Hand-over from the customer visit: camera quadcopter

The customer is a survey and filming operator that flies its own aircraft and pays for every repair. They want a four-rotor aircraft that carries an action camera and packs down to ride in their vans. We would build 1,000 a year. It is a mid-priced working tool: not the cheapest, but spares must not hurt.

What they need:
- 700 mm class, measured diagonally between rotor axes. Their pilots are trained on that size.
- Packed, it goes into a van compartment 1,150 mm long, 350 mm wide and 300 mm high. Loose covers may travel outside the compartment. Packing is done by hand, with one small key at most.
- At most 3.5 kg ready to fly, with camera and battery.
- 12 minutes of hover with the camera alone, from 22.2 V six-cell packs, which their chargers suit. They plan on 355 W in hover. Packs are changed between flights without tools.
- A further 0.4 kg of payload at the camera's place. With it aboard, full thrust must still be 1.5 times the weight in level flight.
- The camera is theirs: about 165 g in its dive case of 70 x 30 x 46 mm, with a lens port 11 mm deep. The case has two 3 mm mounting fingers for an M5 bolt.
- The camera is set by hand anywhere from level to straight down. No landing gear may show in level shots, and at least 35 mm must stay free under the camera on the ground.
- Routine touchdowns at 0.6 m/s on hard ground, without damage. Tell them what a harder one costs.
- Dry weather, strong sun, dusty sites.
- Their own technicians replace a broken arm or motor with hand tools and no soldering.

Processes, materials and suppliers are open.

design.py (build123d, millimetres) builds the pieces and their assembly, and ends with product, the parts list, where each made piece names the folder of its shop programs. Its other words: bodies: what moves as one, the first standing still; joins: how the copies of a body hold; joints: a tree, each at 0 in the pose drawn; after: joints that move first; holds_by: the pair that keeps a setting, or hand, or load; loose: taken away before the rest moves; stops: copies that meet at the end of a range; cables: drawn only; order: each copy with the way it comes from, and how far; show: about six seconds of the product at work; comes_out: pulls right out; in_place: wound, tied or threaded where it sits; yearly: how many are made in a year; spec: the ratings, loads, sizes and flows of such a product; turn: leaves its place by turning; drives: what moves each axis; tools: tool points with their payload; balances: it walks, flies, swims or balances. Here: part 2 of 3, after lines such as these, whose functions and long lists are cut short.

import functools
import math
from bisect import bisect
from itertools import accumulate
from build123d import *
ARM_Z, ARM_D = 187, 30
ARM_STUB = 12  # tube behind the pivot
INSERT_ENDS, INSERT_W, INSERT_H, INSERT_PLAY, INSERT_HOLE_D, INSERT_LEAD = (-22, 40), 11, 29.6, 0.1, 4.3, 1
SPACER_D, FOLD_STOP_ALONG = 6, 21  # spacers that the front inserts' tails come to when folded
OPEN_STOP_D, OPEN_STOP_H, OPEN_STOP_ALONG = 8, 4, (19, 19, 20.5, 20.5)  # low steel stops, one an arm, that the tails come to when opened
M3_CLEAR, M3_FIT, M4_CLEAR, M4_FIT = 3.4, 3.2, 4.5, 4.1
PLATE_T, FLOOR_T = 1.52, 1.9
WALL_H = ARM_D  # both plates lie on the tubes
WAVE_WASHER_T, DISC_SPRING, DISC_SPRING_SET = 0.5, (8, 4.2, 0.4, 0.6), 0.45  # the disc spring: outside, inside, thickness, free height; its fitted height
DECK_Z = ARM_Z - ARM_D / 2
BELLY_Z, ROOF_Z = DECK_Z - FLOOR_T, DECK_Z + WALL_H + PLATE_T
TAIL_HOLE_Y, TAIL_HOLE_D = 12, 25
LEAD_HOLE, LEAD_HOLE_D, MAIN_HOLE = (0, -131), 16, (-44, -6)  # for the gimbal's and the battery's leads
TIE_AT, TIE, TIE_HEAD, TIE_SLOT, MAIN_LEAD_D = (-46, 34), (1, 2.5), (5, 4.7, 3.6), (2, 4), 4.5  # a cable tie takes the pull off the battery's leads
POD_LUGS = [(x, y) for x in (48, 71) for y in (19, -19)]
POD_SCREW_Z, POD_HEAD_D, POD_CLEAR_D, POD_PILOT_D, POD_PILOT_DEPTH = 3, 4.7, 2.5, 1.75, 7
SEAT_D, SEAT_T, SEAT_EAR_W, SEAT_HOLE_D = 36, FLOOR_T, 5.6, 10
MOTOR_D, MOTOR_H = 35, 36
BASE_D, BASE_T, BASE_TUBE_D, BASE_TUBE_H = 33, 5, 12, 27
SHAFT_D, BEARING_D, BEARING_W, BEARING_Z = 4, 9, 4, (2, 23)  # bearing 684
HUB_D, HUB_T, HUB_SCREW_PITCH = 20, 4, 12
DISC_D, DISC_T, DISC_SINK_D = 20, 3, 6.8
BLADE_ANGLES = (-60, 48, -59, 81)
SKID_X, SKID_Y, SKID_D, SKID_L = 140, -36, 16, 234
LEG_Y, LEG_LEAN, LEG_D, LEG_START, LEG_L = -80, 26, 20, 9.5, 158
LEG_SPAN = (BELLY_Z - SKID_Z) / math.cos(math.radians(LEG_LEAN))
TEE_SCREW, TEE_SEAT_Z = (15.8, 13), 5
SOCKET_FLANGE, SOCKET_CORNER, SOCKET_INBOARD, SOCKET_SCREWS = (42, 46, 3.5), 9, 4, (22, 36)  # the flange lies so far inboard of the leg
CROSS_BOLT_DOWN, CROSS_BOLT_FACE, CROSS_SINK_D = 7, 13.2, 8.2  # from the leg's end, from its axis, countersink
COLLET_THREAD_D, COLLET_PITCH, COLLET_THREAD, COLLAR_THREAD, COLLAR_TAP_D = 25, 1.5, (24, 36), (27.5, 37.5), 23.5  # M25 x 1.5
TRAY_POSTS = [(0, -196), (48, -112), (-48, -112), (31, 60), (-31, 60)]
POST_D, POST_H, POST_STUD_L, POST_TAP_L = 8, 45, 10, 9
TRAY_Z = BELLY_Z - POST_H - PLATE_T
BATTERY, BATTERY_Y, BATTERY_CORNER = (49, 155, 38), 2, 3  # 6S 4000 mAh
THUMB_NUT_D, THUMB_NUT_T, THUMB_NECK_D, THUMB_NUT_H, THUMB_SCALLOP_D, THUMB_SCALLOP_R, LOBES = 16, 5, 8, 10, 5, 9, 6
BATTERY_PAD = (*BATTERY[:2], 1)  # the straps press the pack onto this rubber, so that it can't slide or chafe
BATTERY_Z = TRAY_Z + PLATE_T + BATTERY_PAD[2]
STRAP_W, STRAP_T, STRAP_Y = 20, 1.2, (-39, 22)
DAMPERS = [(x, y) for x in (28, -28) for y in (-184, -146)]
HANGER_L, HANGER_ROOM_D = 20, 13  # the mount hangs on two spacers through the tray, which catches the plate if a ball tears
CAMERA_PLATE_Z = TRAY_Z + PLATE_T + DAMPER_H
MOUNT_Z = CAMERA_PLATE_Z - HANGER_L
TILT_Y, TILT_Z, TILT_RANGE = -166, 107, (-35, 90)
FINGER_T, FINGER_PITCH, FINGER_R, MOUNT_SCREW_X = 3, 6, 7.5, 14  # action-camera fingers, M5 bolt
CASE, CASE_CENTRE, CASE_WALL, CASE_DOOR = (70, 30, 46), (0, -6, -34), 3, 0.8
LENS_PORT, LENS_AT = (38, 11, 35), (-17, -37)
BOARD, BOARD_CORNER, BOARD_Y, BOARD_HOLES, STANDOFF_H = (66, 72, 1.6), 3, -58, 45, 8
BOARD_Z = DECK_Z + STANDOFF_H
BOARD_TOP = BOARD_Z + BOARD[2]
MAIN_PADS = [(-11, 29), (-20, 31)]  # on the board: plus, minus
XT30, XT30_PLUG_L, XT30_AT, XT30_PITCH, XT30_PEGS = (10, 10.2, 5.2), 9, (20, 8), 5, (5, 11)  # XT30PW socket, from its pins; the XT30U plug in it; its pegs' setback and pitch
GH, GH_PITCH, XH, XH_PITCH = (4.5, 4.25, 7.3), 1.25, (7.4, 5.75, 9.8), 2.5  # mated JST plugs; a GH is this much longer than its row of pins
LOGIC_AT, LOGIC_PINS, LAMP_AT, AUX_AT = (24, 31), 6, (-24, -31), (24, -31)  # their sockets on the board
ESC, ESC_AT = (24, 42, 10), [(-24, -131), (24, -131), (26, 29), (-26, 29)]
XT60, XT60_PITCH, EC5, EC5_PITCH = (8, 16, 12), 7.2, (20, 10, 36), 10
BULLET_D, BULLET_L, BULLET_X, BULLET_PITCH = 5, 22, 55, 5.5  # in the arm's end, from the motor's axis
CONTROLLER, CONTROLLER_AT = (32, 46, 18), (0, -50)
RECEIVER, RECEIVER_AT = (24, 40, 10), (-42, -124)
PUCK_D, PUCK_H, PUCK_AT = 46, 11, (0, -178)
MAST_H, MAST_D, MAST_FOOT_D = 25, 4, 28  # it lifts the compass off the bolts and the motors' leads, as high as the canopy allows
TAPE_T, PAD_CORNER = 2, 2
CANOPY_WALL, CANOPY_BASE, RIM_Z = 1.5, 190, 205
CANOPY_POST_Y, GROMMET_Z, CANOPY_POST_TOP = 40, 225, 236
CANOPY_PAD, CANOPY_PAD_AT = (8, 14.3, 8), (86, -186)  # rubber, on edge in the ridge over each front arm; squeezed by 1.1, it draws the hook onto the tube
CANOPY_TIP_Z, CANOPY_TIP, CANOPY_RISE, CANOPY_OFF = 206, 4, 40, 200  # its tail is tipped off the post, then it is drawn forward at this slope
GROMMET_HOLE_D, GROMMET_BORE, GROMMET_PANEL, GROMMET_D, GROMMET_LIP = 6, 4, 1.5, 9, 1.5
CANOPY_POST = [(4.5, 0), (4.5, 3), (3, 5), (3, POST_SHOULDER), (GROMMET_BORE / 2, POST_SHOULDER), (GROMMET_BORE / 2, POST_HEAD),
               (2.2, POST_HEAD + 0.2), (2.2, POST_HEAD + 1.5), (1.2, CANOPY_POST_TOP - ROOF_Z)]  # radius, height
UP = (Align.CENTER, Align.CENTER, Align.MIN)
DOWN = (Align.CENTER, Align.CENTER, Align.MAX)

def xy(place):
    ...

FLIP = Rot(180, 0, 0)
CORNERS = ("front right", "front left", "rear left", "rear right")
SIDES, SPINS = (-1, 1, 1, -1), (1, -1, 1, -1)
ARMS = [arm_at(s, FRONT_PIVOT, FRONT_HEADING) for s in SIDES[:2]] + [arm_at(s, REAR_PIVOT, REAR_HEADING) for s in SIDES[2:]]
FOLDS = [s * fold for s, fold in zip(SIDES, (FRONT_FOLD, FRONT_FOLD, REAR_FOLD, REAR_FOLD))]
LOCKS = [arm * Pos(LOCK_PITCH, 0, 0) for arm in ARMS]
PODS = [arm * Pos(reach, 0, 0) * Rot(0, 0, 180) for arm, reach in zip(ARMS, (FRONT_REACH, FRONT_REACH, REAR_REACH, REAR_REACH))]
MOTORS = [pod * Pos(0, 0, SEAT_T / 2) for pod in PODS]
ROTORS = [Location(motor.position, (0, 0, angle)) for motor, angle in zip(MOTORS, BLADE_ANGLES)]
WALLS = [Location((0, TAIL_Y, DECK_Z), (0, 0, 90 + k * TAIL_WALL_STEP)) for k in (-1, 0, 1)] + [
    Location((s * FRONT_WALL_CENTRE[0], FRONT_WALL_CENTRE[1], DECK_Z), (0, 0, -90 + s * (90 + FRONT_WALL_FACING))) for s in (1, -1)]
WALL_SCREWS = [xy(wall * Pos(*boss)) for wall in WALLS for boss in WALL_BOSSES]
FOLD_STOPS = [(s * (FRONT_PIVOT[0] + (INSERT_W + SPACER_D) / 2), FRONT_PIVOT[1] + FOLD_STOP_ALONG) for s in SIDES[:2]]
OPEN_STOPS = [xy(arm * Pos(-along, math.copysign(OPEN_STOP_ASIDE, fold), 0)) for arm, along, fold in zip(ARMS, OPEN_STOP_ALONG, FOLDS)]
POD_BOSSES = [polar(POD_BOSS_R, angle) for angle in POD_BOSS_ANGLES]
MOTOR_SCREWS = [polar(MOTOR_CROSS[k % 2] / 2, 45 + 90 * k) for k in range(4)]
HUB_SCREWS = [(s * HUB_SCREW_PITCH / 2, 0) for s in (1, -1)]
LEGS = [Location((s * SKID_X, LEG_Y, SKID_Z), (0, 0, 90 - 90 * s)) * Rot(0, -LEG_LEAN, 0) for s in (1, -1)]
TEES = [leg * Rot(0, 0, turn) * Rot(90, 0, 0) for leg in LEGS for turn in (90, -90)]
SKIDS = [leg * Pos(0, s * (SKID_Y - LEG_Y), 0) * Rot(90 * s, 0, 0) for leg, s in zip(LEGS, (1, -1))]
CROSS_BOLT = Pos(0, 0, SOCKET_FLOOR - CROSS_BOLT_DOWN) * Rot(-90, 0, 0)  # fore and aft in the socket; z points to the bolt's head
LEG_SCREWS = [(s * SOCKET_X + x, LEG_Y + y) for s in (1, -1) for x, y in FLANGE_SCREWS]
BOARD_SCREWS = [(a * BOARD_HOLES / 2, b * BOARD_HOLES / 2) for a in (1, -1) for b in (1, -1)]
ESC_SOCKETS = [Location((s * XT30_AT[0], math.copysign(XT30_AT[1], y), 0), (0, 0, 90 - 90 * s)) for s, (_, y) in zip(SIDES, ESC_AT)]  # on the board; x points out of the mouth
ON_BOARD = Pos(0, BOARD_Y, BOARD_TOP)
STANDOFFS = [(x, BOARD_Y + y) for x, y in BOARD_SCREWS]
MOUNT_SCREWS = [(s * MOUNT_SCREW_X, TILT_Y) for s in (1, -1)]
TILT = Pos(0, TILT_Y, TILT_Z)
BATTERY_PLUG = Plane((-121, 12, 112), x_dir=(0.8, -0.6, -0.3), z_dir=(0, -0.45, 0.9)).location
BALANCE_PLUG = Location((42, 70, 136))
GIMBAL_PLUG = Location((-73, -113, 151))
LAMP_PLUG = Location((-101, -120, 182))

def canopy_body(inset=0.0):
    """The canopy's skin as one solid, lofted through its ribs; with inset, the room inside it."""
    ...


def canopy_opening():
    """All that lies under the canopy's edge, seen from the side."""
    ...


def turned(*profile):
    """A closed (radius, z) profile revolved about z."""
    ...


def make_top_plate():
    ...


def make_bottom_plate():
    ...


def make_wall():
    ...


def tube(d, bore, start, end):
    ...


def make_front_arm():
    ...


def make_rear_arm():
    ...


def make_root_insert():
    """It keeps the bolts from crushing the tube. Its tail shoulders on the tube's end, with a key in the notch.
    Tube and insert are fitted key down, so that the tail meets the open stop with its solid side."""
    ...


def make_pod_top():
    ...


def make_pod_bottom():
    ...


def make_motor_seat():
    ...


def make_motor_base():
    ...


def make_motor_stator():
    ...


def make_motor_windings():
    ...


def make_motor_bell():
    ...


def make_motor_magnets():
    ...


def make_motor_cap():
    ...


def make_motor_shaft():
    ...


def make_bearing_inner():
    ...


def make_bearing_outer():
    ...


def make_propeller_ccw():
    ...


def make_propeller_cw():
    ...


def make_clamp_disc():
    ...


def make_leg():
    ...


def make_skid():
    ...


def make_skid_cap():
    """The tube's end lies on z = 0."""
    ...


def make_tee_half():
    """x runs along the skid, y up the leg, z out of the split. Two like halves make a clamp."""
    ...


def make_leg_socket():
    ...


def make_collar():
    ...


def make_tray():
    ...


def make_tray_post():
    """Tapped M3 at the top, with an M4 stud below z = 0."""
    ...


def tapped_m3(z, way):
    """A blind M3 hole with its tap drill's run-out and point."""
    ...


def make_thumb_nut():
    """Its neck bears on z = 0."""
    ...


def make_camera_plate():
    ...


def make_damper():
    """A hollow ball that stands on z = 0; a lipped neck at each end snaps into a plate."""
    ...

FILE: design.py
def fingers(places, reach):
    """Mount fingers about the x axis, which run to z = reach."""
    with BuildPart(mode=Mode.PRIVATE) as part:
        with BuildSketch(*(Plane.YZ.offset(k * FINGER_PITCH) for k in places)):
            Circle(FINGER_R)
            with Locations((0, reach / 2)):
                Rectangle(2 * FINGER_R, abs(reach))
            Circle(2.6, mode=Mode.SUBTRACT)
        extrude(amount=FINGER_T / 2, both=True)
    return part.part


def make_camera_mount():
    top = MOUNT_Z - TILT_Z
    with BuildPart() as mount:
        add(fingers((-1, 0, 1), top))
        with Locations((0, 0, top)):
            Box(2 * MOUNT_SCREW_X + 8, 2 * FINGER_R, 3, align=DOWN)
        with Locations((MOUNT_SCREW_X, 0), (-MOUNT_SCREW_X, 0)):
            Hole(1.5)
    return mount.part


def make_thumbscrew():
    with BuildPart() as screw:
        add(turned((0, -20), (2.5, -20), (2.5, 0), (4.5, 0), (3.5, 24), (6, 27), (6, 36), (0, 37)))
        with BuildSketch(Plane.XY.offset(27)):
            with PolarLocations(5, 3, 30):
                SlotOverall(10, 4.5)
        extrude(amount=9)
    return screw.part


def lens_block(shrink, start, end):
    front = CASE_CENTRE[1] - CASE[1] / 2
    with BuildPart(mode=Mode.PRIVATE) as block:
        with BuildSketch(Plane.XZ.offset(start - front)):
            with Locations(LENS_AT):
                RectangleRounded(LENS_PORT[0] - 2 * shrink, LENS_PORT[2] - 2 * shrink, 6 - shrink / 2)
        extrude(amount=end - start)
    return block.part


def make_camera_case():
    """The clear dive case hangs upside down; the origin is the tilt axis."""
    with BuildPart() as case:
        with Locations(CASE_CENTRE):
            Box(*CASE)
        fillet(case.edges().filter_by(Axis.Y), 6)
        add(fingers((-0.5, 0.5), CASE_CENTRE[2] + CASE[2] / 2))
        add(lens_block(1, -1, LENS_PORT[1] - 3))
        with Locations(CASE_CENTRE):
            Box(*(v - 2 * CASE_WALL for v in CASE), mode=Mode.SUBTRACT)
        add([lens_block(4, -CASE_WALL, LENS_PORT[1] - 3), make_lens_frame(), make_case_latch()], mode=Mode.SUBTRACT)
        with Locations(Plane.XZ.offset(CASE[1] / 2 - CASE_CENTRE[1])):  # mode button
            with Locations((20, -26)):
                Cylinder(6, 2, align=UP)
                Cylinder(3.5, 5, align=UP)
        with Locations(Plane.YZ.offset(CASE[0] / 2)):  # side button
            with Locations((CASE_CENTRE[1] - 2, -24)):
                Cylinder(5, 1.5, align=UP)
                Cylinder(3, 4, align=UP)
        with Locations((26, CASE_CENTRE[1] - 3, CASE_CENTRE[2] - CASE[2] / 2)):  # shutter button
            Cylinder(4, 4, align=DOWN)
        with BuildSketch(Plane.XZ.offset(CASE_DOOR - CASE_CENTRE[1] - CASE[1] / 2)):  # the back door's seam
            with Locations((0, CASE_CENTRE[2])):
                RectangleRounded(CASE[0] + 0.2, CASE[2] + 0.2, 6.1)
                RectangleRounded(CASE[0] - 1.2, CASE[2] - 1.2, 5.4, mode=Mode.SUBTRACT)
        extrude(amount=0.6, mode=Mode.SUBTRACT)
    return case.part


def make_lens_frame():
    face = CASE[1] / 2 - CASE_CENTRE[1] + LENS_PORT[1]
    with BuildPart(mode=Mode.PRIVATE) as frame:
        add(lens_block(0, LENS_PORT[1] - 7, LENS_PORT[1]))
        add([lens_block(1, LENS_PORT[1] - 5.5, LENS_PORT[1] - 3), lens_block(2, 0, LENS_PORT[1] - 3)], mode=Mode.SUBTRACT)  # its skirt hooks over the port
        add(lens_block(5, LENS_PORT[1] - 1, LENS_PORT[1]), mode=Mode.SUBTRACT)
        add(lens_block(8, 0, LENS_PORT[1]), mode=Mode.SUBTRACT)
        with Locations(Plane.XZ.offset(face)):  # screw heads
            with Locations(LENS_AT):
                with GridLocations(LENS_PORT[0] - 5, 16, 2, 2):
                    Cylinder(1.3, 0.8)
                with GridLocations(18, LENS_PORT[2] - 5, 2, 2):
                    Cylinder(1.3, 0.8)
    return frame.part


def make_case_latch():
    seat = (LENS_AT[0] / 4, CASE_CENTRE[1], CASE_CENTRE[2] - CASE[2] / 2)
    with BuildPart(mode=Mode.PRIVATE) as latch:
        with Locations(seat):
            Box(48, CASE[1] - 2, 4, align=DOWN)
        fillet(latch.edges().group_by(Axis.Z)[0], 2)
        with BuildSketch(Plane(seat)):  # hook
            Rectangle(40, 16)
        extrude(amount=2, taper=-35)
    return latch.part


def make_camera():
    with BuildPart() as camera:
        with Locations(CASE_CENTRE):
            Box(*(v - 2 * CASE_WALL for v in CASE))
        fillet(camera.edges().filter_by(Axis.Y), 3)
        with Locations(Plane.XZ.offset(CASE[1] / 2 - CASE_CENTRE[1] - CASE_WALL)):
            with Locations((20, -43)):  # status display
                Box(14, 15, 1, mode=Mode.SUBTRACT)
        with BuildSketch(Plane.YZ.offset(CASE_WALL - CASE[0] / 2)):  # seam of the port cover
            with Locations(CASE_CENTRE[1:]):
                RectangleRounded(15, 27, 2.5)
                RectangleRounded(13, 25, 1.5, mode=Mode.SUBTRACT)
        extrude(amount=0.6, mode=Mode.SUBTRACT)
        add(make_camera_lens(), mode=Mode.SUBTRACT)
    return camera.part


def make_camera_lens():
    with BuildPart(mode=Mode.PRIVATE) as lens:
        with Locations(Plane.XZ.offset(CASE[1] / 2 - CASE_CENTRE[1] - CASE_WALL)):
            with Locations(LENS_AT):
                add(turned((0, -6), (13.5, -6), (13.5, -3), (12, -3), (12, 8), (8, 8), (5, 10), (0, 10.5)))
    return lens.part


# ================================================================ Canopy
def grommet_pad():
    """A level panel sunk in the sloping shell for the grommet: what is added, and what is cut above, below and through it."""
    at, hole, panel, r = Pos(0, CANOPY_POST_Y, GROMMET_Z), GROMMET_HOLE_D / 2, GROMMET_PANEL, GROMMET_D / 2 + 0.3
    pad = turned((0, -panel - 1.2), (r + 1.3, -panel - 1.2), (r + 3.3, 4), (0, 4))
    cut = turned((0, 5), (r + 1.5, 5), (r, 0), (hole, 0), (hole, -panel), (r, -panel), (r + 1, -panel - 3), (0, -panel - 3))
    return (at * pad) & canopy_body(CANOPY_WALL / 2), at * cut


def make_canopy():
    pad, cut = grommet_pad()
    with BuildPart() as canopy:
        add(canopy_body() - canopy_opening() - canopy_body(CANOPY_WALL))
        add(pad)
        add(cut, mode=Mode.SUBTRACT)
    return canopy.part


def make_canopy_post():
    """The grommet snaps over the head and sits on the shoulder."""
    with BuildPart() as post:
        add(turned((0, 0), *CANOPY_POST, (0, CANOPY_POST[-1][1])))
        add(tapped_m3(0, 1), mode=Mode.SUBTRACT)
    return post.part


def make_canopy_grommet():
    with BuildPart() as grommet:
        with Locations((0, 0, GROMMET_LIP / 2), (0, 0, -GROMMET_PANEL - GROMMET_LIP / 2)):
            Cylinder(GROMMET_D / 2, GROMMET_LIP)
        fillet(grommet.edges().filter_by(GeomType.CIRCLE), 0.4 * GROMMET_LIP)
        Cylinder(GROMMET_HOLE_D / 2, GROMMET_PANEL, align=DOWN)
        Hole(GROMMET_BORE / 2)
    return grommet.part


# ================================================================ Electrics and pads
def block(size, corner):
    with BuildPart(mode=Mode.PRIVATE) as part:
        with BuildSketch():
            RectangleRounded(size[0], size[1], corner)
        extrude(amount=size[2])
    return part.part


def snap_bushing(hole, panel):
    """Its flange lies on z = 0; its slit barbs catch under the plate."""
    r, bore, tip = hole / 2 - 0.05, hole / 2 - 1.5, -panel - 3
    with BuildPart(mode=Mode.PRIVATE) as bushing:
        add(turned((bore, tip), (r - 0.4, tip), (r + 0.45, -panel), (r, -panel), (r, 0), (r + 1.5, 0), (r + 1.5, 1.4), (bore + 0.6, 1.4), (bore, 0.8)))
        with PolarLocations(r, 4, 45):
            Box(r, 1.5, -tip, align=DOWN, mode=Mode.SUBTRACT)
    return bushing.part


def make_lead_bushing():
    return snap_bushing(LEAD_HOLE_D, FLOOR_T)


def make_main_bushing():
    return snap_bushing(TAIL_HOLE_D, FLOOR_T)


def make_lead_tie():
    """Round the battery's two leads and the strip of plate over them, whose underside is z = 0."""
    thick, width = TIE
    with BuildPart() as tie:
        with BuildSketch(Plane.XZ, mode=Mode.PRIVATE) as bundle:
            with Locations((0, (FLOOR_T - MAIN_LEAD_D) / 2)):
                Rectangle(2 * MAIN_LEAD_D, FLOOR_T + MAIN_LEAD_D)
            fillet(bundle.vertices().group_by(Axis.Y)[0], 0.45 * MAIN_LEAD_D)
        extrude(offset(bundle.sketch, thick, mode=Mode.PRIVATE) - bundle.sketch, width / 2, both=True)
        with Locations((0, 0, -MAIN_LEAD_D)):
            Box(*TIE_HEAD, align=DOWN)
    return tie.part


def make_signal_bushing():
    return snap_bushing(TAIL_HOLE_D, PLATE_T)


def make_canopy_pad():
    return block(CANOPY_PAD, PAD_CORNER)


def make_battery_pad():
    return block(BATTERY_PAD, PAD_CORNER)


def make_tape_pad():
    return block((22, 36, TAPE_T), PAD_CORNER)


def make_power_board():
    setback, pitch = XT30_PEGS
    pins, pegs = ([xy(socket * Pos(x, s * y / 2)) for socket in ESC_SOCKETS for s in (1, -1)] for x, y in ((0, XT30_PITCH), (setback, pitch)))
    with BuildPart() as board:
        add(block(BOARD, BOARD_CORNER))
        for d, places in ((M3_FIT, BOARD_SCREWS), (3.75, MAIN_PADS), (1.9, pins), (1, pegs + [(AUX_AT[0] + s * XH_PITCH / 2, AUX_AT[1]) for s in (1, -1)])):
            with Locations(*places):
                Hole(d / 2)
    return board.part


def make_controller_plug():
    """An XT30 socket that lies on the board, with its plug in it. The origin is between its pins; the leads leave at +x."""
    (length, width, height), (setback, pitch) = XT30, XT30_PEGS
    with BuildPart() as plug:
        with Locations((setback - 1, 0, 0)):
            Box(length + XT30_PLUG_L, width, height, align=(Align.MIN, Align.CENTER, Align.MIN))
        chamfer(plug.edges().filter_by(Axis.X).group_by(Axis.Y)[0], 1.5)
        with Locations((setback, 0, 0)):  # ears with the pegs
            Box(2, pitch + 2.4, 2, align=UP)
            with GridLocations(0, pitch, 1, 2):
                Cylinder(0.45, BOARD[2] + 1, align=DOWN)
        with Locations((0, XT30_PITCH / 2, 0), (0, -XT30_PITCH / 2, 0)):  # bent pins
            with Locations((0, 0, height / 2)):
                Cylinder(0.9, height / 2 + BOARD[2] + 1, align=DOWN)
                with Locations((-1, 0, 0)):
                    Box(setback + 1, 2, 2, align=(Align.MIN, Align.CENTER, Align.CENTER))
    return plug.part


def gh_plug(pins):
    """A JST-GH socket, standing on the board, with its latched plug in it."""
    more, depth, height = GH
    with BuildPart(mode=Mode.PRIVATE) as plug:
        Box((pins - 1) * GH_PITCH + more, depth, height - 3, align=UP)
        Box((pins - 1) * GH_PITCH + 2.5, depth - 1.5, height, align=UP)
        with Locations((0, depth / 2 - 0.5, height)):  # latch
            Box(2.6, 1, 3, align=DOWN)
    return plug.part


def make_logic_plug():
    return gh_plug(LOGIC_PINS)


def make_lamp_feed_plug():
    return gh_plug(2)


def make_gimbal_feed_plug():
    """A JST-XH socket, standing on the board, with its plug in it."""
    with BuildPart() as plug:
        Box(XH[0], XH[1], 7, align=UP)
        Box(XH[0] - 1.6, XH[1] - 1.6, XH[2], align=UP)
        with Locations((XH_PITCH / 2, 0, 0), (-XH_PITCH / 2, 0, 0)):
            Cylinder(0.45, BOARD[2] + 1, align=DOWN)
    return plug.part


def make_battery():
    with BuildPart() as battery:
        Box(*BATTERY, align=UP)
        fillet(battery.edges(), BATTERY_CORNER)
    return battery.part


def make_strap():
    width, height = BATTERY[0], BATTERY_Z + BATTERY[2] - TRAY_Z
    with BuildPart() as strap:
        with BuildSketch(Plane.XZ, mode=Mode.PRIVATE) as bundle:
            with Locations((0, height / 2)):
                Rectangle(width, height)
            fillet(bundle.vertices().group_by(Axis.Y)[-1], BATTERY_CORNER)
        extrude(offset(bundle.sketch, STRAP_T, mode=Mode.PRIVATE) - bundle.sketch, STRAP_W / 2, both=True)
    return strap.part


def make_speed_controller():
    with BuildPart() as esc:
        Box(*ESC, align=UP)
        fillet(esc.edges().filter_by(Axis.Y), 2.5)
    return esc.part


def make_flight_controller():
    with BuildPart() as unit:
        add(block(CONTROLLER, 3))
        chamfer(unit.edges().group_by(Axis.Z)[-1], 1)
        with Locations((0, CONTROLLER[1] / 2, CONTROLLER[2] / 2), (0, -CONTROLLER[1] / 2, CONTROLLER[2] / 2)):  # servo-plug bays
            Box(24, 6, 9, mode=Mode.SUBTRACT)
    return unit.part


def make_receiver():
    with BuildPart() as unit:
        add(block(RECEIVER, 2))
        with Locations((0, RECEIVER[1] / 2, RECEIVER[2] / 2)):
            Box(18, 4, 6, mode=Mode.SUBTRACT)
    return unit.part


def make_satellite_puck():
    with BuildPart() as puck:
        Cylinder(PUCK_D / 2, PUCK_H, align=UP)
        fillet(puck.edges().sort_by(Axis.Z)[-1], 5)
    return puck.part


def make_mast():
    foot, rod = MAST_FOOT_D / 2, MAST_D / 2
    with BuildPart() as mast:
        add(turned((0, 0), (foot, 0), (foot, 1.5), (rod + 2, 2.5), (rod + 1.5, 7), (rod, 7), (rod, MAST_H / 2), (0, MAST_H / 2)))
        mirror(about=Plane.XY.offset(MAST_H / 2))
    return mast.part


def make_battery_plug():
    """A mated EC5 pair along z; the pack's half is the upper one."""
    with BuildPart() as plug:
        with BuildSketch():
            SlotOverall(*EC5[:2])
        extrude(amount=EC5[2] / 2, both=True)
        with Locations((0, EC5[1] / 2, 0), (0, -EC5[1] / 2, 0)):
            Cylinder(1.2, EC5[2], mode=Mode.SUBTRACT)
    return plug.part


def make_balance_plug():
    """The pack's JST-XH plug, seven poles; its lead leaves at +z."""
    with BuildPart() as plug:
        Box(4.1, 6 * XH_PITCH + 4.8, 7.5)
        with Locations((-2, 0, 0)):
            with GridLocations(0, 6 * XH_PITCH, 1, 2):
                Box(1.6, 1, 7.5)
    return plug.part


def make_bullet_connector():
    """A mated, sleeved pair, lying along x."""
    with BuildPart() as bullet:
        Cylinder(BULLET_D / 2, BULLET_L, rotation=(0, 90, 0))
        chamfer(bullet.edges().filter_by(GeomType.CIRCLE), 0.8)
    return bullet.part


def make_gimbal_plug():
    """A free XT60 socket; its leads leave at +z."""
    with BuildPart() as plug:
        Box(*XT60)
        chamfer(plug.edges().filter_by(Axis.Z).group_by(Axis.Y)[0], 2.5)
        with Locations((0, XT60_PITCH / 2, 0), (0, -XT60_PITCH / 2, 0)):
            Cylinder(1.75, 6, align=DOWN, mode=Mode.SUBTRACT)
    return plug.part


def make_lamp_plug():
    with BuildPart() as plug:
        Box(4, 7, 6)
        with Locations((-2, 0, 0)):
            Box(1.6, 5, 2)
    return plug.part


# ================================================================ Standard parts
def screw(d, length, head, key=0.0):
    """head: (radius, z) from the shank over the head to the axis. key: its hexagon socket across flats."""
    with BuildPart(mode=Mode.PRIVATE) as part:
        add(turned((0, -length), (d / 2 - 0.12 * d, -length), (d / 2, 0.12 * d - length), *head))
        if key:
            with BuildSketch(Plane.XY.offset(head[-1][1])):
                RegularPolygon(key / 2, 6, major_radius=False)
            extrude(amount=-0.35 * d, mode=Mode.SUBTRACT)
    return part.part


def button_screw(d, length):  # ISO 7380
    return screw(d, length, [(d / 2, 0), (0.95 * d, 0), (0.95 * d, 0.15 * d), (0.8 * d, 0.33 * d), (0.42 * d, 0.55 * d), (0, 0.55 * d)], {3: 2, 4: 2.5}[d])


def sunk_screw(d, length):  # ISO 10642
    return screw(d, length, [(d / 2, -0.62 * d), (1.12 * d, 0), (0, 0)], {3: 2, 4: 2.5}[d])


def tapping_screw(d, length):
    with BuildPart(mode=Mode.PRIVATE) as part:
        add(turned((0, -length), (0.1 * d, -length), (d / 2, 0.8 * d - length), (d / 2, 0), (0.95 * d, 0), (0.95 * d, 0.48 * d), (0.62 * d, 0.83 * d), (0, 0.83 * d)))
        with Locations((0, 0, 0.83 * d)):
            for angle in (0, 90):
                Box(d, 0.22 * d, 0.8 * d, rotation=(0, 0, angle), mode=Mode.SUBTRACT)
    return part.part


def nut(d, flats, height, crown=0.0, closed=False):
    """A hexagon nut; crown is the height over its nylon ring or dome."""
    with BuildPart(mode=Mode.PRIVATE) as part:
        with BuildSketch():
            RegularPolygon(flats / 2, 6, major_radius=False)
        extrude(amount=height)
        if crown:
            r = 0.47 * flats
            add(turned((0, height), (r, height), *([(r, 0.68 * crown), (0.7 * r, 0.9 * crown)] if closed else [(0.85 * r, crown)]), (0, crown)))
        Cylinder(d / 2, 0.6 * crown if closed else max(height, crown), align=UP, mode=Mode.SUBTRACT)
    return part.part


def make_wall_screw():
    return tapping_screw(2.9, 13)


def make_pod_screw():
    return tapping_screw(2.2, 9.5)


def make_screw_m3x5():
    return button_screw(3, 5)


def make_screw_m3x6():
    return button_screw(3, 6)


def make_screw_m3x8():
    return button_screw(3, 8)


def make_screw_m3x12():
    return button_screw(3, 12)


def make_open_stop_screw():
    return button_screw(4, 6)


def make_mount_screw():
    return button_screw(3, 25)


def make_cross_bolt():
    return sunk_screw(3, 30)


def make_propeller_screw():
    return sunk_screw(3, 12)


def make_arm_bolt():
    return button_screw(4, 40)


def make_socket_nut():
    return nut(3, 5.5, 2.4, 4)


def make_pivot_nut():
    return nut(4, 7, 3.2, 5)


def make_dome_nut():
    return nut(5, 8, 4, 10, closed=True)


def make_disc_spring():
    """Drawn free, its rim on z = 0."""
    outside, inside, thick, free = DISC_SPRING
    return turned((outside / 2, 0), (outside / 2, thick), (inside / 2, free), (inside / 2, free - thick))


def make_wave_washer():
    return tube(9, 4.3, 0, WAVE_WASHER_T)


def make_standoff():
    with BuildPart() as standoff:
        Cylinder(0.59 * 5.5, STANDOFF_H, align=UP)
        chamfer(standoff.edges().filter_by(GeomType.CIRCLE), 0.08 * 5.5)
        with BuildSketch():
            RegularPolygon(5.5 / 2, 6, major_radius=False, rotation=30)
        extrude(amount=STANDOFF_H, mode=Mode.INTERSECT)
        Hole(1.5)
    return standoff.part


def spacer(bore, length, d=SPACER_D):
    with BuildPart(mode=Mode.PRIVATE) as sleeve:
        Cylinder(d / 2, length, align=UP)
        chamfer(sleeve.edges().filter_by(GeomType.CIRCLE), 0.2)
        Hole(bore / 2)
    return sleeve.part


def make_fold_stop():
    return spacer(3, WALL_H)


def make_open_stop():
    return spacer(4, OPEN_STOP_H, OPEN_STOP_D)


def make_hanger():
    return spacer(M3_FIT, HANGER_L)


if __name__ == "__main__":
    wall, front_arm, rear_arm, root_insert = make_wall(), make_front_arm(), make_rear_arm(), make_root_insert()
    pod_top, pod_bottom, motor_seat, clamp_disc = make_pod_top(), make_pod_bottom(), make_motor_seat(), make_clamp_disc()
    motor_base, motor_stator, motor_windings, motor_bell = make_motor_base(), make_motor_stator(), make_motor_windings(), make_motor_bell()
    motor_magnets, motor_cap, motor_shaft, bearing_inner, bearing_outer = make_motor_magnets(), make_motor_cap(), make_motor_shaft(), make_bearing_inner(), make_bearing_outer()
    propeller_ccw, propeller_cw = make_propeller_ccw(), make_propeller_cw()
    leg, skid, skid_cap, tee_half, leg_socket, collar = make_leg(), make_skid(), make_skid_cap(), make_tee_half(), make_leg_socket(), make_collar()
    tray_post, thumb_nut, damper, strap, speed_controller = make_tray_post(), make_thumb_nut(), make_damper(), make_strap(), make_speed_controller()
    canopy_pad, tape_pad, standoff, controller_plug = make_canopy_pad(), make_tape_pad(), make_standoff(), make_controller_plug()
    wall_screw, pod_screw, m3x5, m3x6, m3x8 = make_wall_screw(), make_pod_screw(), make_screw_m3x5(), make_screw_m3x6(), make_screw_m3x8()
    m3x12, propeller_screw, arm_bolt, mount_screw = make_screw_m3x12(), make_propeller_screw(), make_arm_bolt(), make_mount_screw()
    fold_stop, open_stop, hanger, socket_nut, pivot_nut = make_fold_stop(), make_open_stop(), make_hanger(), make_socket_nut(), make_pivot_nut()
    cross_bolt, disc_spring, wave_washer, bullet = make_cross_bolt(), make_disc_spring(), make_wave_washer(), make_bullet_connector()
    open_stop_screw = make_open_stop_screw()
    cross_bolts, sunk = [place * Pos(0, 0, LEG_SPAN) * CROSS_BOLT for place in LEGS], CROSS_SINK_D / 2 - 1.12 * 3
    clamp_face = 1.5 * FINGER_PITCH - FINGER_T / 2
    assembly = Compound(children=[
        Location((0, 0, BELLY_Z)) * make_bottom_plate(),  # Bottom plate-1
        Location((0, 0, DECK_Z + WALL_H)) * make_top_plate(),  # Top plate-1
        *[place * wall for place in WALLS],  # Wall
        *[Pos(*at, BELLY_Z) * FLIP * wall_screw for at in WALL_SCREWS],  # Wall screw
        *[Pos(*at, ROOF_Z) * wall_screw for at in WALL_SCREWS],  # Wall screw
        *[Pos(*at, DECK_Z) * fold_stop for at in FOLD_STOPS],  # Fold stop
        *[Pos(*at, DECK_Z) * open_stop for at in OPEN_STOPS],  # Open stop
        *[Pos(*at, BELLY_Z) * FLIP * open_stop_screw for at in OPEN_STOPS],  # Open stop screw
        *[Pos(*at, BELLY_Z) * FLIP * m3x8 for at in FOLD_STOPS],  # Stop screw
        *[Pos(*at, ROOF_Z) * m3x8 for at in FOLD_STOPS],  # Stop screw
        *[arm * FLIP * front_arm for arm in ARMS[:2]],  # Front arm
        *[arm * FLIP * rear_arm for arm in ARMS[2:]],  # Rear arm
        *[arm * FLIP * root_insert for arm in ARMS],  # Root insert
        *[Pos(*xy(arm), ROOF_Z) * arm_bolt for arm in ARMS],  # Pivot bolt
        *[Pos(*xy(arm), BELLY_Z) * FLIP * disc_spring for arm in ARMS],  # Pivot spring
        *[Pos(*xy(arm), BELLY_Z - DISC_SPRING_SET) * FLIP * pivot_nut for arm in ARMS],  # Pivot nut
        *[Pos(*xy(lock), ROOF_Z) * arm_bolt for lock in LOCKS],  # Lock bolt
        *[Pos(*xy(lock), BELLY_Z - WAVE_WASHER_T) * wave_washer for lock in LOCKS],  # Lock washer
        *[Pos(*xy(lock), BELLY_Z - WAVE_WASHER_T) * thumb_nut for lock in LOCKS],  # Lock knob
        *[pod * pod_top for pod in PODS],  # Pod top
        *[pod * pod_bottom for pod in PODS],  # Pod bottom
        *[pod * Pos(*at, POD_SCREW_Z) * pod_screw for pod in PODS for at in POD_LUGS + POD_BOSSES],  # Pod screw
        *[pod * Pos(0, 0, -SEAT_T / 2) * motor_seat for pod in PODS],  # Motor seat
        *[pod * Pos(*at, -SEAT_T / 2) * FLIP * m3x6 for pod in PODS for at in MOTOR_SCREWS],  # Motor screw
        *[pod * Pos(BULLET_X, j * BULLET_PITCH, 0) * bullet for pod in PODS for j in (-1, 0, 1)],  # Bullet connector
        *[motor * motor_base for motor in MOTORS],  # Motor base
        *[motor * motor_stator for motor in MOTORS],  # Motor stator
        *[motor * motor_windings for motor in MOTORS],  # Motor windings
        *[motor * Pos(0, 0, z) * bearing_outer for motor in MOTORS for z in BEARING_Z],  # Motor bearing outer ring

        *[rotor * Pos(0, 0, z) * bearing_inner for rotor in ROTORS for z in BEARING_Z],  # Motor bearing inner ring
        *[rotor * motor_shaft for rotor in ROTORS],  # Motor shaft
        *[rotor * motor_bell for rotor in ROTORS],  # Motor bell
        *[rotor * motor_magnets for rotor in ROTORS],  # Motor magnets
        *[rotor * motor_cap for rotor in ROTORS],  # Motor cap
        *[rotor * Pos(0, 0, MOTOR_H + HUB_T / 2) * propeller_ccw for rotor in ROTORS[0::2]],  # Propeller CCW
        *[rotor * Pos(0, 0, MOTOR_H + HUB_T / 2) * propeller_cw for rotor in ROTORS[1::2]],  # Propeller CW
        *[rotor * Pos(0, 0, MOTOR_H + HUB_T) * clamp_disc for rotor in ROTORS],  # Clamp disc
        *[rotor * Pos(*at, MOTOR_H + HUB_T + DISC_T - 0.04) * propeller_screw for rotor in ROTORS for at in HUB_SCREWS],  # Propeller screw
        *[place * Pos(0, 0, LEG_SPAN) * leg_socket for place in LEGS],  # Leg socket
        *[place * Pos(0, 0, LEG_SPAN) * collar for place in LEGS],  # Collar
        *[Pos(*at, DECK_Z) * m3x12 for at in LEG_SCREWS],  # Socket screw
        *[Pos(*at, BELLY_Z - SOCKET_FLANGE[2]) * FLIP * socket_nut for at in LEG_SCREWS],  # Socket nut
        *[place * Pos(0, 0, LEG_START) * leg for place in LEGS],  # Leg
        *[place * Pos(0, 0, CROSS_BOLT_FACE - sunk) * cross_bolt for place in cross_bolts],  # Cross bolt
        *[place * FLIP * Pos(0, 0, CROSS_BOLT_FACE - 0.05) * socket_nut for place in cross_bolts],  # Cross nut
        *[place * tee_half for place in TEES],  # Tee half
        *[place * Pos(*TEE_SCREW, TEE_SEAT_Z) * wall_screw for place in TEES],  # Tee screw
        *[place * skid for place in SKIDS],  # Skid
        *[place * Rot(turn, 0, 0) * Pos(0, 0, SKID_L / 2) * skid_cap for place in SKIDS for turn in (0, 180)],  # Skid cap
        Location((0, 0, TRAY_Z)) * make_tray(),  # Tray-1
        *[Pos(*at, BELLY_Z - POST_H) * tray_post for at in TRAY_POSTS],  # Tray post
        *[Pos(*at, DECK_Z) * m3x8 for at in TRAY_POSTS],  # Post screw
        *[Pos(*at, TRAY_Z - WAVE_WASHER_T) * wave_washer for at in TRAY_POSTS],  # Wave washer
        *[Pos(*at, TRAY_Z - WAVE_WASHER_T) * thumb_nut for at in TRAY_POSTS[1:]],  # Thumb nut
        Location((*TRAY_POSTS[0], TRAY_Z - WAVE_WASHER_T)) * make_thumb_nut(),  # Front thumb nut-1
        Location((0, BATTERY_Y, TRAY_Z + PLATE_T)) * make_battery_pad(),  # Battery pad-1
        Location((0, BATTERY_Y, BATTERY_Z)) * make_battery(),  # Battery-1
        *[Pos(0, y, TRAY_Z) * strap for y in STRAP_Y],  # Battery strap
        BATTERY_PLUG * make_battery_plug(),  # Battery plug-1
        BALANCE_PLUG * make_balance_plug(),  # Balance plug-1
        GIMBAL_PLUG * make_gimbal_plug(),  # Gimbal plug-1
        LAMP_PLUG * make_lamp_plug(),  # Lamp plug-1
        Location((*MAIN_HOLE, DECK_Z)) * make_main_bushing(),  # Main bushing-1
        Location((*TIE_AT, BELLY_Z)) * make_lead_tie(),  # Lead tie-1
        Location((*LEAD_HOLE, DECK_Z)) * make_lead_bushing(),  # Lead bushing-1
        Location((0, TAIL_HOLE_Y, ROOF_Z)) * make_signal_bushing(),  # Signal bushing-1
        *[Pos(*at, DECK_Z) * standoff for at in STANDOFFS],  # Standoff
        *[Pos(*at, BELLY_Z) * FLIP * m3x5 for at in STANDOFFS],  # Board screw
        *[Pos(*at, BOARD_TOP) * m3x5 for at in STANDOFFS],  # Board screw
        Location((0, BOARD_Y, BOARD_Z)) * make_power_board(),  # Power board-1
        *[ON_BOARD * socket * controller_plug for socket in ESC_SOCKETS],  # Controller plug
        ON_BOARD * Pos(*LOGIC_AT) * make_logic_plug(),  # Logic plug-1
        ON_BOARD * Pos(*LAMP_AT) * make_lamp_feed_plug(),  # Lamp feed plug-1
        ON_BOARD * Pos(*AUX_AT) * make_gimbal_feed_plug(),  # Gimbal feed plug-1
        *[Pos(*at, DECK_Z) * tape_pad for at in ESC_AT],  # Tape pad
        *[Pos(*at, ROOF_Z) * tape_pad for at in (CONTROLLER_AT, RECEIVER_AT)],  # Tape pad
        *[Pos(*at, DECK_Z + TAPE_T) * speed_controller for at in ESC_AT],  # Speed controller
        Location((*CONTROLLER_AT, ROOF_Z + TAPE_T)) * make_flight_controller(),  # Flight controller-1
        Location((*RECEIVER_AT, ROOF_Z + TAPE_T)) * make_receiver(),  # Receiver-1
        Location((*PUCK_AT, ROOF_Z)) * make_mast(),  # Mast-1
        Location((*PUCK_AT, ROOF_Z + MAST_H)) * make_satellite_puck(),  # Satellite puck-1
        *[Pos(*at, TRAY_Z + PLATE_T) * damper for at in DAMPERS],  # Damper
        Location((0, 0, CAMERA_PLATE_Z)) * make_camera_plate(),  # Camera plate-1
        *[Pos(*at, MOUNT_Z) * hanger for at in MOUNT_SCREWS],  # Hanger
        *[Pos(*at, CAMERA_PLATE_Z + PLATE_T) * mount_screw for at in MOUNT_SCREWS],  # Mount screw
        TILT * make_camera_mount(),  # Camera mount-1
        TILT * Rot(0, -90, 0) * Pos(0, 0, clamp_face) * make_thumbscrew(),  # Thumbscrew-1
        TILT * Rot(0, 90, 0) * Pos(0, 0, clamp_face) * make_dome_nut(),  # Dome nut-1
        TILT * make_camera_case(),  # Camera case-1
        TILT * make_lens_frame(),  # Lens frame-1
        TILT * make_case_latch(),  # Case latch-1
        TILT * make_camera(),  # Camera-1
        TILT * make_camera_lens(),  # Camera lens-1
        Location((0, CANOPY_POST_Y, ROOF_Z)) * make_canopy_post(),  # Canopy post-1
        Location((0, CANOPY_POST_Y, DECK_Z + WALL_H)) * FLIP * m3x8,  # Post screw-6
        *[Pos(s * CANOPY_PAD_AT[0], CANOPY_PAD_AT[1] + CANOPY_PAD[2] / 2, ROOF_Z + CANOPY_PAD[1] / 2) * Rot(90, 0, 0) * canopy_pad for s in (1, -1)],  # Canopy pad
        Location((0, 0, 0)) * make_canopy(),  # Canopy-1
        Location((0, CANOPY_POST_Y, GROMMET_Z)) * make_canopy_grommet(),  # Canopy grommet-1
    ])


# ================================================================ Product
def copies(name, first, last=None):
    return [f"{name}-{k}" for k in range(first, (last or first) + 1)]


def share(name, k, count):
    """The k-th set of count copies."""
    return copies(name, k * count + 1, (k + 1) * count)


def spot(place, *point):
    return [round(v, 2) for v in (place * Pos(*point)).position]


def way(place, *direction):
    return [round(v, 4) for v in (place * Pos(*direction)).position - place.position]


def put(names, direction=None, travel=40):
    return {"put": names, "from": list(direction), "travel": travel} if direction else {"put": names}


def made(folder, material, finish, **more):
    return {"folder": folder, "material": material, "finish": finish, **more}


def bought(name, material, finish, grams, **more):
    return {"bought": name, "material": material, "finish": finish, "grams": grams, **more}


def tapped(d, pitch, places, z0, z1, male=False):
    return [{"male": male, "d": d, "pitch": pitch, "from": [x, y, z0], "to": [x, y, z1]} for x, y in places]


def lead(d, colour, start, points, end):
    """A cable through points, (x, y, z) on the frame or (body, point); start and end are its directions there."""
    points = [p if isinstance(p[0], str) else ("frame", p) for p in points]
    at = [Vector(*p) for _, p in points]
    ways = [Vector(*start), *((b - a).normalized() * (c - b).length + (c - b).normalized() * (b - a).length for a, b, c in zip(at, at[1:], at[2:])), Vector(*end)]
    return {"d": d, "finish": f"{colour} rubber", "through": [[body, [round(v, 2) for v in p], [round(v, 3) for v in w.normalized()]] for (body, _), p, w in zip(points, at, ways)]}


def bow(start, heading, to_centre, angle):
    """Points along a bend that leaves start along heading; to_centre leads from there to its centre."""
    turns = [math.radians(a) for a in range(0, angle + 1, 45)]
    return [tuple(Vector(*start) + Vector(*heading) * to_centre.length * math.sin(t) + to_centre * (1 - math.cos(t))) for t in turns]


def in_one(first, *spans):
    """One cable, from spans that follow on each other."""
    return {**first, "through": first["through"] + [point for span in spans for point in span["through"][1:]]}


ABOVE, BELOW, AHEAD, BEHIND = (0, 0, 1), (0, 0, -1), (0, -1, 0), (0, 1, 0)
ESC_Z = DECK_Z + TAPE_T + ESC[2] / 2
CONTROLLER_Z = ROOF_Z + TAPE_T + CONTROLLER[2] / 2
CONTROLLER_BAYS = [CONTROLLER_AT[1] + s * (CONTROLLER[1] / 2 - 3) for s in (1, -1)]
ESC_WAYS = {(-1, 1): [(53, -75), (53, -84), (51, -88), 22], (-1, -1): [(59, -66), (56, -92), (52, -94), 27],  # forward or aft, inner or outer lead: its loop, and where it enters
            (1, 1): [(54, -39), (54, -33), (33, -16), 23], (1, -1): [(54, -47), (56, -30), (35, -14), 28]}
MAIN_BEND_R = 18.5
MAIN_WAYS = [  # pin, colour, pad; where it drops through the bushing; from the tie to the plug; from the pack to the plug
    (1, "red", MAIN_PADS[0], (-39, -8), [(-45, 50, 161), (-64, 55, 119), (-81, 52, 96), (-99, 42, 81)], [(-37, 70, 146), (-54, 44, 141), (-71, 27, 149), (-112, 1, 148)]),
    (-1, "black", MAIN_PADS[1], (-47, -10), [(-50, 49, 162), (-65, 55, 127), (-83, 56, 101), (-103, 45, 82)], [(-48, 57, 137), (-56, 44, 136), (-78, 29, 149), (-118, 4, 147)])]


def on_board(x, y, rise=0.0):
    return x, BOARD_Y + y, BOARD_TOP + rise


def phase_leads(k):
    """From the windings to the bullet connectors; from these through the tube, past the root insert and round a slack loop to the speed controller."""
    s, body, (x, y) = SIDES[k], f"{CORNERS[k]} arm", ESC_AT[k]
    for j, colour in zip((-1, 0, 1), ("black", "red", "yellow")):
        up = 2.5 * j
        lane, inward = BULLET_PITCH * j, way(PODS[k], 1, 0, 0)
        yield lead(2, colour, inward, [(body, spot(PODS[k], *p)) for p in ((10.3, up, 7.6), (21, up, 7.3), (BULLET_X - BULLET_L / 2, lane, 0))], inward)
        points = [(body, spot(PODS[k], BULLET_X + BULLET_L / 2, lane, 0))]
        points += [(body, spot(ARMS[k], along, s * (-9 if k < 2 else 9.5), up)) for along in (INSERT_ENDS[1] + 29, INSERT_ENDS[1] + 4, 15, -ARM_STUB + 2)]
        if k < 2:
            points += [(s * 8.5, -201, ARM_Z + up), (s * 4, -198, ARM_Z + up), (s * 1.5, -191, ARM_Z + up), (s * 3, -179, ARM_Z - 1 + up), (s * 10, -166, ESC_Z + 2 + up), (s * 15, y - ESC[1] / 2, ESC_Z + up)]
        else:
            end = y + ESC[1] / 2
            points += [(s * 65, -105, 188 + up), (s * 56, -103, 191 + up), (s * 53, -95, 193 + up), (s * 56, -78, 194 + up), (s * 60, -55, 194 + up), (s * 57, -22, 192 + up), (s * 57, 10, 186 + up), (s * 46, 38, ESC_Z + 1 + up),
                       (s * 40, end + 3, ESC_Z + up), (s * 29, end + 10, ESC_Z + up), (s * 22, end + 7, ESC_Z + up), (s * 19, end, ESC_Z + up)]
        yield lead(2, colour, inward, points, BEHIND if k < 2 else AHEAD)


def esc_leads(k):
    """Its supply from its plug on the board, and its signal lead through the top plate's tail hole to the flight controller."""
    s, (x, y) = SIDES[k], ESC_AT[k]
    t = -1 if k < 2 else 1
    end, z = y - t * ESC[1] / 2, BOARD_TOP + XT30[2] / 2
    for j, colour in ((-1, "red"), (1, "black")):
        a, b, _ = spot(ON_BOARD * ESC_SOCKETS[k], XT30_PEGS[0] - 1 + XT30[0] + XT30_PLUG_L, j * XT30_PITCH / 2, 0)
        *loop, last = ESC_WAYS[t, j * s * t]
        yield lead(2.5, colour, (s, 0, 0), [(a, b, z), *((s * u, v, z) for u, v in loop), (s * last, end, ESC_Z + 2)], (0, t, 0))
    lane = s * (8 if k < 2 else 4)
    points = [(s * 15, end, ESC_Z), (s * 13, -101, 186), (s * 9, -85, 196), (lane, -30, 196)] if k < 2 else [(s * 18, end, ESC_Z), (s * 16, -12, 181), (s * 9, -18, 186), (s * 4, -11, 192)]
    points += [(lane, 2, 195), (lane, 10, ROOF_Z - 1), (lane, 2, CONTROLLER_Z - 2), (lane, CONTROLLER_BAYS[0], CONTROLLER_Z)]
    yield lead(1.4, "white", (0, -t, 0), points, AHEAD)


def supply_leads():
    """The pack's leads and the craft's meet in the open, under the right rear arm. Plus and minus run side by side throughout."""
    side, tail, down = BATTERY[0] / 2, BATTERY_Y + BATTERY[1] / 2 - 6, way(BATTERY_PLUG, 0, 0, -1)
    for j, colour, pad, drop, to_plug, from_pack in MAIN_WAYS:
        upper, lower = (spot(BATTERY_PLUG, j * EC5_PITCH / 2, 0, s * EC5[2] / 2) for s in (1, -1))
        yield lead(MAIN_LEAD_D, colour, (-1, 0, 0), [(-side, tail, 145 + 3 * j), *from_pack, upper], down)
        over = bow(on_board(*pad), ABOVE, (Vector(*drop, BOARD_TOP) - on_board(*pad)) / 2, 180)
        under = bow(over[-1], BELOW, Vector(0, MAIN_BEND_R, 0), 90)
        tied = (TIE_AT[0] + j * MAIN_LEAD_D / 2, TIE_AT[1], BELLY_Z - MAIN_LEAD_D / 2)
        spans = [(ABOVE, over, BELOW), (BELOW, under, BEHIND), (BEHIND, [under[-1], tied], BEHIND), (BEHIND, [tied, *to_plug, lower], [-v for v in down])]
        yield in_one(*(lead(MAIN_LEAD_D, colour, *span) for span in spans))
    yield lead(1.4, "white", (1, 0, 0), [(side, tail, 152), (36, 72, 150), spot(BALANCE_PLUG, 0, 0, 3.5)], BELOW)
    for s, colour in ((-1, "red"), (1, "black")):
        x, y = AUX_AT[0] + s * XH_PITCH / 2, LEAD_HOLE[1] - s * 1.5
        yield lead(1.6, colour, ABOVE, [on_board(x, AUX_AT[1], XH[2]), (x - 1, -90.5, 196.5), (x - 5, -99, 200), (x - 16, -115, 196), (x - 23, y + 3, 186), (s, y, DECK_Z), (-9, y, 161 - s), (-40, y + 2, 161), (-62, -120 - 3 * s, 166),
                                        (-70, -114 - 3.6 * s, 164), spot(GIMBAL_PLUG, 0, -s * XT60_PITCH / 2, XT60[2] / 2)], BELOW)


def signal_leads():
    x, y = RECEIVER_AT
    z = ROOF_Z + TAPE_T + RECEIVER[2] / 2
    yield lead(1.4, "orange", ABOVE, [on_board(*LOGIC_AT, GH[2]), (19, -25, 198), (4, -14, 199), (0, 2, 196), (0, 10, ROOF_Z - 1), (0, 2, CONTROLLER_Z - 2), (0, CONTROLLER_BAYS[0], CONTROLLER_Z)], AHEAD)
    yield lead(1.4, "orange", BEHIND, [(x, y + RECEIVER[1] / 2 - 2, z), (x + 8, -96, z), (-14, -87, z + 2), (-6, CONTROLLER_BAYS[1], CONTROLLER_Z)], BEHIND)
    yield lead(3, "black", BEHIND, [(0, PUCK_AT[1] + PUCK_D / 2, ROOF_Z + MAST_H + 4), (5, CONTROLLER_BAYS[1], CONTROLLER_Z)], BEHIND)
    yield lead(1, "grey", AHEAD, [(x - 6, y - RECEIVER[1] / 2, z), (x - 15, y - 28, z - 1), (-74, -143, 207), (-88, -137, 205.5), (-97, -136, 205.5),
                                 (-105, -128, 200), (-111, -111, 193), (-113, -105, 184)], BELOW)  # aerial, out through the canopy's notch
    for j, colour in ((1, "red"), (-1, "black")):
        pin = LAMP_AT[0] + j * GH_PITCH / 2
        yield lead(1, colour, AHEAD, [spot(LAMP_PLUG, 0, -3.5, j), (-94, -139, 180 + j), (-78, -152, 184 + j), (-50, -166, 196 + j), (-22, -168, 198 + j), (-12, -156, 198 + j), (-20, -120, 198 + j),
                                      (pin, -97, 197 + j), on_board(pin, LAMP_AT[1], GH[2])], BELOW)


TUBES = ["Front arm-1", "Front arm-2", "Rear arm-1", "Rear arm-2"]
PROPELLERS = ["Propeller CCW-1", "Propeller CW-1", "Propeller CCW-2", "Propeller CW-2"]
CAMERA = ["Camera case-1", "Lens frame-1", "Case latch-1", "Camera-1", "Camera lens-1"]


def one_each(k, *names):
    return [f"{name}-{k + 1}" for name in names]


def stator_parts(k):
    return one_each(k, "Motor base", "Motor stator", "Motor windings") + share("Motor bearing outer ring", k, 2)


def rotor_parts(k):
    return one_each(k, "Motor shaft", "Motor bell", "Motor magnets", "Motor cap") + share("Motor bearing inner ring", k, 2)


def arm_steps(k):
    """The bare tube slides in between the plates, which carry it while its bolts drop in; its leads are drawn through, and its pod is closed."""
    n, out = k + 1, way(ARMS[k], 1, 0, 0)
    return [
        {"group": f"arm {n}", "steps": [put([TUBES[k]]), put([f"Root insert-{n}"], way(ARMS[k], -1, 0, 0), 60)]},
        put([f"@arm {n}"], out, 90), put([f"Pivot bolt-{n}", f"Lock bolt-{n}"], ABOVE, 45),
        put([f"Pivot spring-{n}", f"Lock washer-{n}"], BELOW, 10), put([f"Pivot nut-{n}", f"Lock knob-{n}"], BELOW, 10),
        {"group": f"motor {n}", "steps": [put([f"Motor seat-{n}"]), put(stator_parts(k) + rotor_parts(k), ABOVE), put(share("Motor screw", k, 4), BELOW, 15)]},
        put(share("Bullet connector", k, 3), out), put([f"Pod bottom-{n}"], BELOW), put([f"@motor {n}"], ABOVE), put([f"Pod top-{n}"], ABOVE, 60), put(share("Pod screw", k, 7), ABOVE, 35)]


def gear_steps(k):
    n, down = k + 1, way(LEGS[k], 0, 0, -1)
    halves = [(2 * k + j + 1, way(TEES[2 * k + j], 0, 0, 1)) for j in (0, 1)]
    return [
        put([f"Collar-{n}"], down, 30),
        {"group": f"leg {n}", "steps": [put([f"Skid-{n}"]), put([f"Tee half-{halves[0][0]}"], halves[0][1], 20), put([f"Leg-{n}"], halves[1][1], 30), put([f"Tee half-{halves[1][0]}"], halves[1][1], 20),
                                        *(put([f"Tee screw-{j}"], out, 20) for j, out in halves),
                                        put([f"Skid cap-{2 * k + 1}"], AHEAD, 25), put([f"Skid cap-{2 * k + 2}"], BEHIND, 25)]},
        put([f"@leg {n}"], down, 50),
        put([f"Cross bolt-{n}"], way(LEGS[k], 0, 1, 0), 32), put([f"Cross nut-{n}"], way(LEGS[k], 0, -1, 0), 5)]


WHITE, BLACK, RED, DARK = "#f2f2f0 plastic", "#161616 plastic", "#b3122e anodised", "black anodised"
ALLOY = "aluminium 6061-T6"
PROPELLER = "carbon-fibre propeller 12 x 4.5, balanced, three-hole hub"
MOTOR = "brushless outrunner motor 2814, 470 KV, 22.2 V 16 A, shaft 4"
ACTION_CAMERA = "action camera with its own battery, in a clear dive case"
ROTOR_JOINTS, FOLD_JOINTS, KNOB_JOINTS, BOLT_JOINTS = ([f"{corner} {what}" for corner in CORNERS] for what in ("rotor", "fold", "lock", "lock bolt"))
BOARD_PLUGS = [*copies("Controller plug", 1, 4), "Logic plug-1", "Lamp feed plug-1", "Gimbal feed plug-1"]
CANOPY_HINGE, CANOPY_WAY = [0, CANOPY_PAD_AT[1], CANOPY_TIP_Z], way(Rot(-CANOPY_RISE, 0, 0), 0, -1, 0)
CANOPY_AWAY = {"canopy.turn": CANOPY_TIP, "canopy.slide": CANOPY_OFF}
STOWED = [(90 - angle - fold + 90) % 180 - 90 for angle, fold in zip(BLADE_ANGLES, FOLDS)]  # blades along the folded arms

product = {
    "name": "Folding camera quadcopter 700",
    "yearly": 1000,
    "balances": True,
    "pieces": {
        "Bottom plate": made("bottom_plate", ALLOY, DARK),
        "Top plate": made("top_plate", ALLOY, DARK),
        "Tray": made("tray", ALLOY, DARK),
        "Camera plate": made("camera_plate", ALLOY, DARK),
        "Motor seat": made("motor_seat", ALLOY, DARK),
        "Front arm": made("front_arm", ALLOY, DARK),
        "Rear arm": made("rear_arm", ALLOY, DARK),
        "Leg": made("leg", ALLOY, DARK),
        "Skid": made("skid", ALLOY, DARK),
        "Wall": made("wall", "PA6", WHITE),
        "Root insert": made("root_insert", "PA6-GF30", WHITE),
        "Pod top": made("pod_top", "PA6", WHITE),
        "Pod bottom": made("pod_bottom", "PA6", WHITE),
        "Tee half": made("tee_half", "PA6", WHITE),
        "Leg socket": made("leg_socket", "PA6-GF30", WHITE, threads=tapped(COLLET_THREAD_D, COLLET_PITCH, [(0, 0)], -COLLET_THREAD[0], -COLLET_THREAD[1], True)),
        "Collar": made("collar", "PA6", BLACK, threads=tapped(COLLET_THREAD_D, COLLET_PITCH, [(0, 0)], -COLLAR_THREAD[0], -COLLAR_THREAD[1])),
        "Skid cap": made("skid_cap", "rubber EPDM", "black rubber"),
        "Canopy": made("canopy", "ASA", "#f2f2f0 paint"),
        "Clamp disc": made("clamp_disc", ALLOY, "aluminium"),
        "Tray post": made("tray_post", ALLOY, DARK, threads=tapped(4, 0.7, [(0, 0)], -1.5, -POST_STUD_L, True)),
        "Thumb nut": made("thumb_nut", ALLOY, RED, threads=tapped(4, 0.7, [(0, 0)], 0, -THUMB_NUT_H)),
        "Front thumb nut": made("thumb_nut", ALLOY, DARK, threads=tapped(4, 0.7, [(0, 0)], 0, -THUMB_NUT_H)),
        "Lock knob": made("thumb_nut", ALLOY, DARK, threads=tapped(4, 0.7, [(0, 0)], 0, -THUMB_NUT_H)),
        "Canopy post": made("canopy_post", ALLOY, RED),
        "Canopy pad": made("canopy_pad", "rubber EPDM", "black rubber"),
        "Battery pad": made("battery_pad", "rubber EPDM", "black rubber"),
        "Power board": made("power_board", "FR4", "green"),
        "Motor base": bought(MOTOR, "aluminium", "black anodised", 14, threads=tapped(3, 0.5, MOTOR_SCREWS, 0, BASE_T)),
        "Motor stator": bought(MOTOR, "electrical steel", "steel", 24),
        "Motor windings": bought(MOTOR, "copper", "copper", 20),
        "Motor bearing outer ring": bought(MOTOR, "bearing steel", "steel", 0.7),
        "Motor bearing inner ring": bought(MOTOR, "bearing steel", "steel", 0.3),
        "Motor shaft": bought(MOTOR, "steel", "steel", 4),
        "Motor bell": bought(MOTOR, "steel", "#4a4742 anodised", 24),
        "Motor magnets": bought(MOTOR, "neodymium", "nickel", 16),
        "Motor cap": bought(MOTOR, "aluminium", "aluminium", 7, threads=tapped(3, 0.5, HUB_SCREWS, MOTOR_H, 29.5)),
        "Propeller CCW": bought(f"{PROPELLER}, anticlockwise", "carbon fibre", "#3a3c40 plastic", 15),
        "Propeller CW": bought(f"{PROPELLER}, clockwise", "carbon fibre", "#3a3c40 plastic", 15),
        "Speed controller": bought("brushless speed controller 30 A, 6S, sleeved", "FR4", "#202a55 plastic", 26),
        "Flight controller": bought("multirotor flight controller 5 V 1.5 W, with gyroscopes, accelerometers and barometer", "ABS", "#c0281e plastic", 27),
        "Receiver": bought("2.4 GHz radio receiver 5 V 0.4 W", "ABS", BLACK, 12),
        "Satellite puck": bought("GPS and compass module 5 V 0.3 W", "ABS", "#d0d0d0 plastic", 27),
        "Mast": bought("GPS mast with self-adhesive feet, its rod cut to 25", "PA6", BLACK, 3.5),
        "Battery": bought("lithium polymer battery pack 6S 22.2 V 4000 mAh 25C", "lithium polymer", "#c9a51c plastic", 590),
        "Balance plug": bought("JST-XH connector, 7 poles", "PA6", WHITE, 0.7),
        "Battery strap": bought("hook-and-loop battery strap 20 x 250", "fabric", "black fabric", 4, flexible=True),
        "Battery plug": bought("EC5 connector, mated pair, 120 A", "PA6", "#27338f plastic", 12),
        "Controller plug": bought("XT30PW socket with XT30U plug, mated pair, 30 A", "PA6", "#e0b818 plastic", 2.5),
        "Logic plug": bought("JST-GH socket with latching plug, 6 poles, 1 A a pole", "PA6", WHITE, 0.4),
        "Lamp feed plug": bought("JST-GH socket with latching plug, 2 poles, 1 A", "PA6", WHITE, 0.2),
        "Gimbal feed plug": bought("JST-XH socket with plug, 2 poles, 3 A", "PA6", WHITE, 0.5),
        "Bullet connector": bought("3.5 mm bullet connector, mated pair, 40 A, sleeved", "brass", BLACK, 1.2),
        "Gimbal plug": bought("XT60 connector, socket", "PA6", "#e0b818 plastic", 3),
        "Lamp plug": bought("JST-PH connector, 2 poles", "PA6", WHITE, 0.2),
        "Tape pad": bought("double-sided foam tape pad 22 x 36 x 2", "foam", "grey foam", 0.3),
        "Damper": bought("silicone gimbal damper ball, hollow, snap-in, 12 x 13, 40 Shore A", "silicone", "#c8322c rubber", 0.6),
        "Hanger": bought("aluminium round spacer M3 x 20, plain, outside 6", "aluminium", DARK, 1.09),
        "Fold stop": bought("aluminium round spacer M3 x 30, threaded, outside 6", "aluminium", DARK, 1.82, threads=tapped(3, 0.5, [(0, 0)], 0, WALL_H)),
        "Open stop": bought("stainless steel round spacer M4 x 4, threaded, outside 8", "stainless steel", "stainless steel", 1.3, threads=tapped(4, 0.7, [(0, 0)], 0, OPEN_STOP_H)),
        "Pivot spring": bought("disc spring DIN 2093 A, 8 x 4.2 x 0.4, 210 N", "spring steel 51CrV4", "blackened steel", 0.11, flexible=True),
        "Camera mount": bought("action-camera three-finger mount, screw-on", "aluminium", "black anodised", 8, threads=tapped(3, 0.5, [(x, 0) for x, _ in MOUNT_SCREWS], MOUNT_Z - TILT_Z, MOUNT_Z - TILT_Z - 3)),
        "Thumbscrew": bought("action-camera thumbscrew M5 x 20", "steel and PC", BLACK, 8, threads=tapped(5, 0.8, [(0, 0)], 0, -20, True)),
        "Camera case": bought(ACTION_CAMERA, "PC", "clear", 72),
        "Lens frame": bought(ACTION_CAMERA, "PC", BLACK, 10),
        "Case latch": bought(ACTION_CAMERA, "PC", BLACK, 6),
        "Camera": bought(ACTION_CAMERA, "PC", "#b9bab6 paint", 68),
        "Camera lens": bought(ACTION_CAMERA, "glass", "#101012 plastic", 8),
        "Canopy grommet": bought("rubber grommet for a 6 mm hole, 6 x 4, 1.5 mm panel", "rubber", "black rubber", 0.23, flexible=True),
        "Lead bushing": bought("nylon snap bushing for a 16 mm hole, bore 13, panel to 2 mm", "PA6", BLACK, 0.7, flexible=True),
        "Main bushing": bought("nylon snap bushing for a 25 mm hole, bore 22, panel to 2 mm", "PA6", BLACK, 1, flexible=True),
        "Lead tie": bought("cable tie 2.5 x 100, nylon, 80 N", "PA6", BLACK, 0.3, flexible=True),
